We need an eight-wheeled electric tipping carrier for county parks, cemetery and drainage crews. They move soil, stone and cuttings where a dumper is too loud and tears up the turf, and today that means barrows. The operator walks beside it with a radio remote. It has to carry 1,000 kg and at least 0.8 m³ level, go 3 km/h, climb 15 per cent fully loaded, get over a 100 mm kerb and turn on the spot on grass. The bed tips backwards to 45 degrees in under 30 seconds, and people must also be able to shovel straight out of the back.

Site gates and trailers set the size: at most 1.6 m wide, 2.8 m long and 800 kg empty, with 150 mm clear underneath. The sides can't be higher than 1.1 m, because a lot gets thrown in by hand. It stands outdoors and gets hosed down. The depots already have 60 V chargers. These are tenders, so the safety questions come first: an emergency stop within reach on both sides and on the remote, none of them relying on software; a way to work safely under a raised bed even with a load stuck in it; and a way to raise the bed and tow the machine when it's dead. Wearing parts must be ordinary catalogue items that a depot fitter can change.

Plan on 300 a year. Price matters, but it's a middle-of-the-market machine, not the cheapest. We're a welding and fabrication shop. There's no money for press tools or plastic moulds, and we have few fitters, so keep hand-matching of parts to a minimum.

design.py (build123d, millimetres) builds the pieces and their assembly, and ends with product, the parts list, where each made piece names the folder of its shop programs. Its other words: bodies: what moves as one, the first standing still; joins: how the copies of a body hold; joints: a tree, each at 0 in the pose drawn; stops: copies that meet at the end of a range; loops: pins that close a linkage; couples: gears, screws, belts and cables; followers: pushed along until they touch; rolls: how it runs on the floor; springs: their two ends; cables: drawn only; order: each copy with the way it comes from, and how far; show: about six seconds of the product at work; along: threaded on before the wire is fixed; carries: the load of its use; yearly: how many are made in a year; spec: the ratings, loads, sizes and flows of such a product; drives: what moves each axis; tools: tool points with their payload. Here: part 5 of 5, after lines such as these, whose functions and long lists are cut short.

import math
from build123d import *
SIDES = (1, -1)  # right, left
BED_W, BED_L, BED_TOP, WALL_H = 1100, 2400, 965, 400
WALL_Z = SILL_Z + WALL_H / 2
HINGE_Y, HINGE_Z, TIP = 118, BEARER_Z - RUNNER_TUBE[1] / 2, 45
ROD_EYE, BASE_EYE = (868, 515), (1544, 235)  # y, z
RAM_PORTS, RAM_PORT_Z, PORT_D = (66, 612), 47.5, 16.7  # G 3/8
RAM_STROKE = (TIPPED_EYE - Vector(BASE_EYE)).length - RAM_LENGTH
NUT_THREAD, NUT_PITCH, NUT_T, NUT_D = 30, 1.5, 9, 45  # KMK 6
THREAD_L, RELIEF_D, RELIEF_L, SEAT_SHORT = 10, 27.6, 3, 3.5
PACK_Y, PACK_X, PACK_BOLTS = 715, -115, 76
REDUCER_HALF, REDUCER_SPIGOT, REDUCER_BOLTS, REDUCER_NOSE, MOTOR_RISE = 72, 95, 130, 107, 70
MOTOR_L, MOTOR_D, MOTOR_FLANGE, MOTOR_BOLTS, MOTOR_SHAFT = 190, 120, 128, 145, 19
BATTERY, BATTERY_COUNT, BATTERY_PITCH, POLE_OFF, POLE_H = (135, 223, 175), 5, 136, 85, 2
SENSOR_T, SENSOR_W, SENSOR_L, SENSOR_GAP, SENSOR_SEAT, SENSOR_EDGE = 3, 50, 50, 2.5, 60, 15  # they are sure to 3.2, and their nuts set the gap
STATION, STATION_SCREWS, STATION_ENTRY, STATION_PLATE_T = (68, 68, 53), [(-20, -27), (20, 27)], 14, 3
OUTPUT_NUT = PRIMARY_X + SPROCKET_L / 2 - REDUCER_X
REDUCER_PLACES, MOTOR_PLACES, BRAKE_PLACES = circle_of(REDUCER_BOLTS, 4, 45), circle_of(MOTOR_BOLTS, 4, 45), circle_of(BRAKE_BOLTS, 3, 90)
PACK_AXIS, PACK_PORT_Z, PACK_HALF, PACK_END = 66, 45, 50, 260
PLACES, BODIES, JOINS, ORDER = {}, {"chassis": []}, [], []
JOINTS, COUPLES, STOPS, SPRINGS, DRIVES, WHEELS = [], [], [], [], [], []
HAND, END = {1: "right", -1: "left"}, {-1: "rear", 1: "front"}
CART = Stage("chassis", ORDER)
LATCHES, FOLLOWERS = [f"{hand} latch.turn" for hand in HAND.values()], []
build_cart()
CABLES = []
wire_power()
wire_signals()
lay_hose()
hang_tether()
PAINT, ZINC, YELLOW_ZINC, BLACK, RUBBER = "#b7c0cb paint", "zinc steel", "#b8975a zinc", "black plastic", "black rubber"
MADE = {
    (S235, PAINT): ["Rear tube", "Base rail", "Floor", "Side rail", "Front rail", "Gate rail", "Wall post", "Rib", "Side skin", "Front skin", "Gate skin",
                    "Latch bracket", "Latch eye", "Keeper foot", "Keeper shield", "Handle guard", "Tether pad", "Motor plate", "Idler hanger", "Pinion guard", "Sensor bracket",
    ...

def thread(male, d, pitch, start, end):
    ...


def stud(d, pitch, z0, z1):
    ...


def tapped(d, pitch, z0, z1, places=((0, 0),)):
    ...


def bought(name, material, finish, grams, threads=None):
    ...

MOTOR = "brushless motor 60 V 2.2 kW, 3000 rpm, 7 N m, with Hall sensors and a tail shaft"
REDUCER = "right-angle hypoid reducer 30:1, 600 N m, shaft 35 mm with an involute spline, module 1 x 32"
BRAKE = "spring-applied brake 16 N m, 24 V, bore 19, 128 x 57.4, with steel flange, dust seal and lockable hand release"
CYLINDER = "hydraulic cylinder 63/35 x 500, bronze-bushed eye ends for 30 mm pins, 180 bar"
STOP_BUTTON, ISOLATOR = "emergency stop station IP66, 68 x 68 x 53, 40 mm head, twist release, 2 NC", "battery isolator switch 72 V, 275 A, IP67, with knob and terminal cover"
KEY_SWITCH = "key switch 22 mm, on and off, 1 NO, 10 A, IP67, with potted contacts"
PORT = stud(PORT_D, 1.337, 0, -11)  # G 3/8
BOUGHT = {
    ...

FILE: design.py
    "Reducer case": bought(REDUCER, "aluminium", "grey paint", 7400,
                           [t for s in SIDES for t in tapped(10, 1.5, s * REDUCER_HALF, s * (REDUCER_HALF - 22), REDUCER_PLACES)]
                           + [thread(False, 8, 1.25, (REDUCER_NOSE, MOTOR_RISE + y, z), (REDUCER_NOSE - 18, MOTOR_RISE + y, z)) for y, z in MOTOR_PLACES]),
    "Reducer output": bought(REDUCER, "steel", "steel", 3200, stud(NUT_THREAD, NUT_PITCH, OUTPUT_NUT - SEAT_SHORT + RELIEF_L, OUTPUT_NUT + THREAD_L)),
    "Reducer input": bought(REDUCER, "steel", "steel", 400),
    "Motor stator": bought(MOTOR, "aluminium", "black paint", 5000, tapped(6, 1, MOTOR_L, MOTOR_L - 14, BRAKE_PLACES)),
    "Motor rotor": bought(MOTOR, "steel", "steel", 2000),
    "Brake body": bought(BRAKE, "steel", ZINC, 2344),
    "Brake plate": bought(BRAKE, "steel", ZINC, 626),
    "Brake seal": bought(BRAKE, "rubber NBR", RUBBER, 20),
    "Brake lever": bought(BRAKE, "steel", ZINC, 100),
    "Brake disc": bought(BRAKE, "steel", "blackened steel", 255),
    "Ram barrel": bought(CYLINDER, "steel", "black paint", 9206, tapped(PORT_D, 1.337, RAM_PORT_Z, RAM_PORT_Z - 12, [(x, 0) for x in RAM_PORTS])),
    "Ram rod": bought(CYLINDER, "steel", "chrome", 6428),
    "Burst valve": bought("hose burst valve in a swivel elbow, G 3/8, 250 bar", "steel", ZINC, 150, PORT),
    "Hose elbow": bought("swivel elbow G 3/8 for hose DN6, 250 bar", "steel", ZINC, 140, PORT),
    "Breather": bought("breather filter G 3/8", "brass", "brass", 35, stud(PORT_D, 1.337, 0, -9)),
    "Power pack": bought("hydraulic power pack 60 V 1.5 kW, 4 l/min, relief 160 bar, 4 litre tank, check valve, 24 V contactor and lowering valve, hand pump", "aluminium", "black paint", 13900,
                         tapped(10, 1.5, 0, 34, [(s * PACK_BOLTS / 2, 0) for s in SIDES]) + [thread(False, PORT_D, 1.337, (PACK_HALF, 0, PACK_PORT_Z), (PACK_HALF - 13, 0, PACK_PORT_Z))]),
    "Battery": bought("sealed lead traction battery 12 V 60 Ah at 20 h, 223 x 135 x 175, M6 terminals", "ABS", "dark grey plastic", 15000, tapped(6, 1, POLE_H, POLE_H - 13, [(0, s * POLE_OFF) for s in SIDES])),
    "Fuse": bought("double terminal fuse holder 80 V, with fuses of 200 A and 15 A", "copper", BLACK, 120),
    "Pump fuse": bought("bolt-in fuse 50 A, 80 V, in a covered holder", "PA6", BLACK, 45),
    "Drive fuse": bought("bolt-in fuse 80 A, 80 V, in a covered holder", "PA6", BLACK, 45),
    "Charge socket": bought("charging socket 100 V 20 A, 2 shrouded poles, IP67, potted, with a sealing cap, M22 x 1.5", "PA6", BLACK, 25, stud(22, 1.5, -0.5, -13)),
    "Contactor": bought("main contactor 200 A, 80 V, coil 24 V 12 W, with precharge resistor", "PA6", BLACK, 430),
    "Minus post": bought("insulated distribution post M8, 250 A", "PA6", BLACK, 110),
    "Converter": bought("DC converter 60 V to 24 V, 10 A, with a 10 A fuse in its input lead, and a key input", "aluminium", "aluminium", 300),
    "Controller": bought("four-quadrant brushless motor controller 60 V, 80 A from the battery, 150 A phase peak, closed-loop speed, regenerative braking, speed output", "aluminium", "aluminium", 1500),
    "Receiver": bought("industrial radio receiver 2.4 GHz, 6 channels, 5 V, IP67, with a stop function certified to ISO 13849-1 PL d on a 24 V 6 A relay, and aerial", "ABS", BLACK, 130),
    "Sensor": bought("inductive proximity sensor M12 x 1, 4 mm, NPN, 24 V", "brass", "nickel", 30, stud(12, 1, 0, -SENSOR_L)),
    "Isolator body": bought(ISOLATOR, "PA6", BLACK, 170),
    "Isolator knob": bought(ISOLATOR, "PA6", "red plastic", 20),
    "Stop body": bought(STOP_BUTTON, "PC", "yellow plastic", 180, tapped(5, 0.8, 0, 8, STATION_SCREWS)
                        + [thread(False, 16, 1.5, (-STATION[0] / 2, 0, STATION_ENTRY), (12 - STATION[0] / 2, 0, STATION_ENTRY))]),
    "Stop head": bought(STOP_BUTTON, "PA6", "red plastic", 14),
    "Key switch head": bought(KEY_SWITCH, "zinc", "chrome", 36, stud(22, 1.5, -0.5, -13)),
    "Switch ring": bought("fixing ring M22 x 1.5 for a panel switch", "PA6", "grey plastic", 4, tapped(22, 1.5, 0, 6)),
    "Key contacts": bought(KEY_SWITCH, "PA6", "grey plastic", 20),
}
PAYLOAD = 1000

product = {
    "name": "Eight-wheel electric tipping carrier",
    "yearly": 300,
    "pieces": {**{name: {"folder": name.lower().replace(" ", "_"), "material": material, "finish": finish} for (material, finish), names in MADE.items() for name in names}, **BOUGHT},
    "bodies": BODIES,
    "joins": JOINS,
    "joints": JOINTS,
    "stops": STOPS,
    "loops": [{"between": ["rod", "bed"], "at": [0, *ROD_EYE], "axis": [1, 0, 0]}],
    "couples": COUPLES,
    "followers": FOLLOWERS,
    "springs": SPRINGS,
    "rolls": {"along": [0, 1, 0], "wheels": WHEELS, "driven_by": WHEELS[0][0]},  # all eight are driven, and it steers by running the sides apart
    "drives": DRIVES,
    "tools": [{"on": "Floor-1", "at": [0, BED_L / 2, WALL_Z], "payload_kg": PAYLOAD}],
    "carries": [{"on": ["Floor-1"], "newtons": round(9.81 * PAYLOAD)}],
    "cables": CABLES,
    "order": ORDER,
    "show": [{"move": {f"{hand} drive": 720 for hand in HAND.values()}, "seconds": 2},
             {"move": {name: 180 for name in LATCHES}, "seconds": 0.6},
             {"move": {"gate": 180}, "seconds": 0.8},
             {"move": {"cylinder": round(RAM_STROKE, 1), "gate": 180 - TIP}, "seconds": 2},
             {"move": {"cylinder": 0, "gate": 180}, "seconds": 1.2}],
    "spec": {"grams": 600000, "volts": 60,
             "work": [{"drive": "cylinder", "by": "fluid", "out": "tip", "travel": TIP, "newtons": round(9.81 * PAYLOAD * (BED_L / 2 - HINGE_Y)), "rated": DRIVES[-1]["rated"]}]},
}
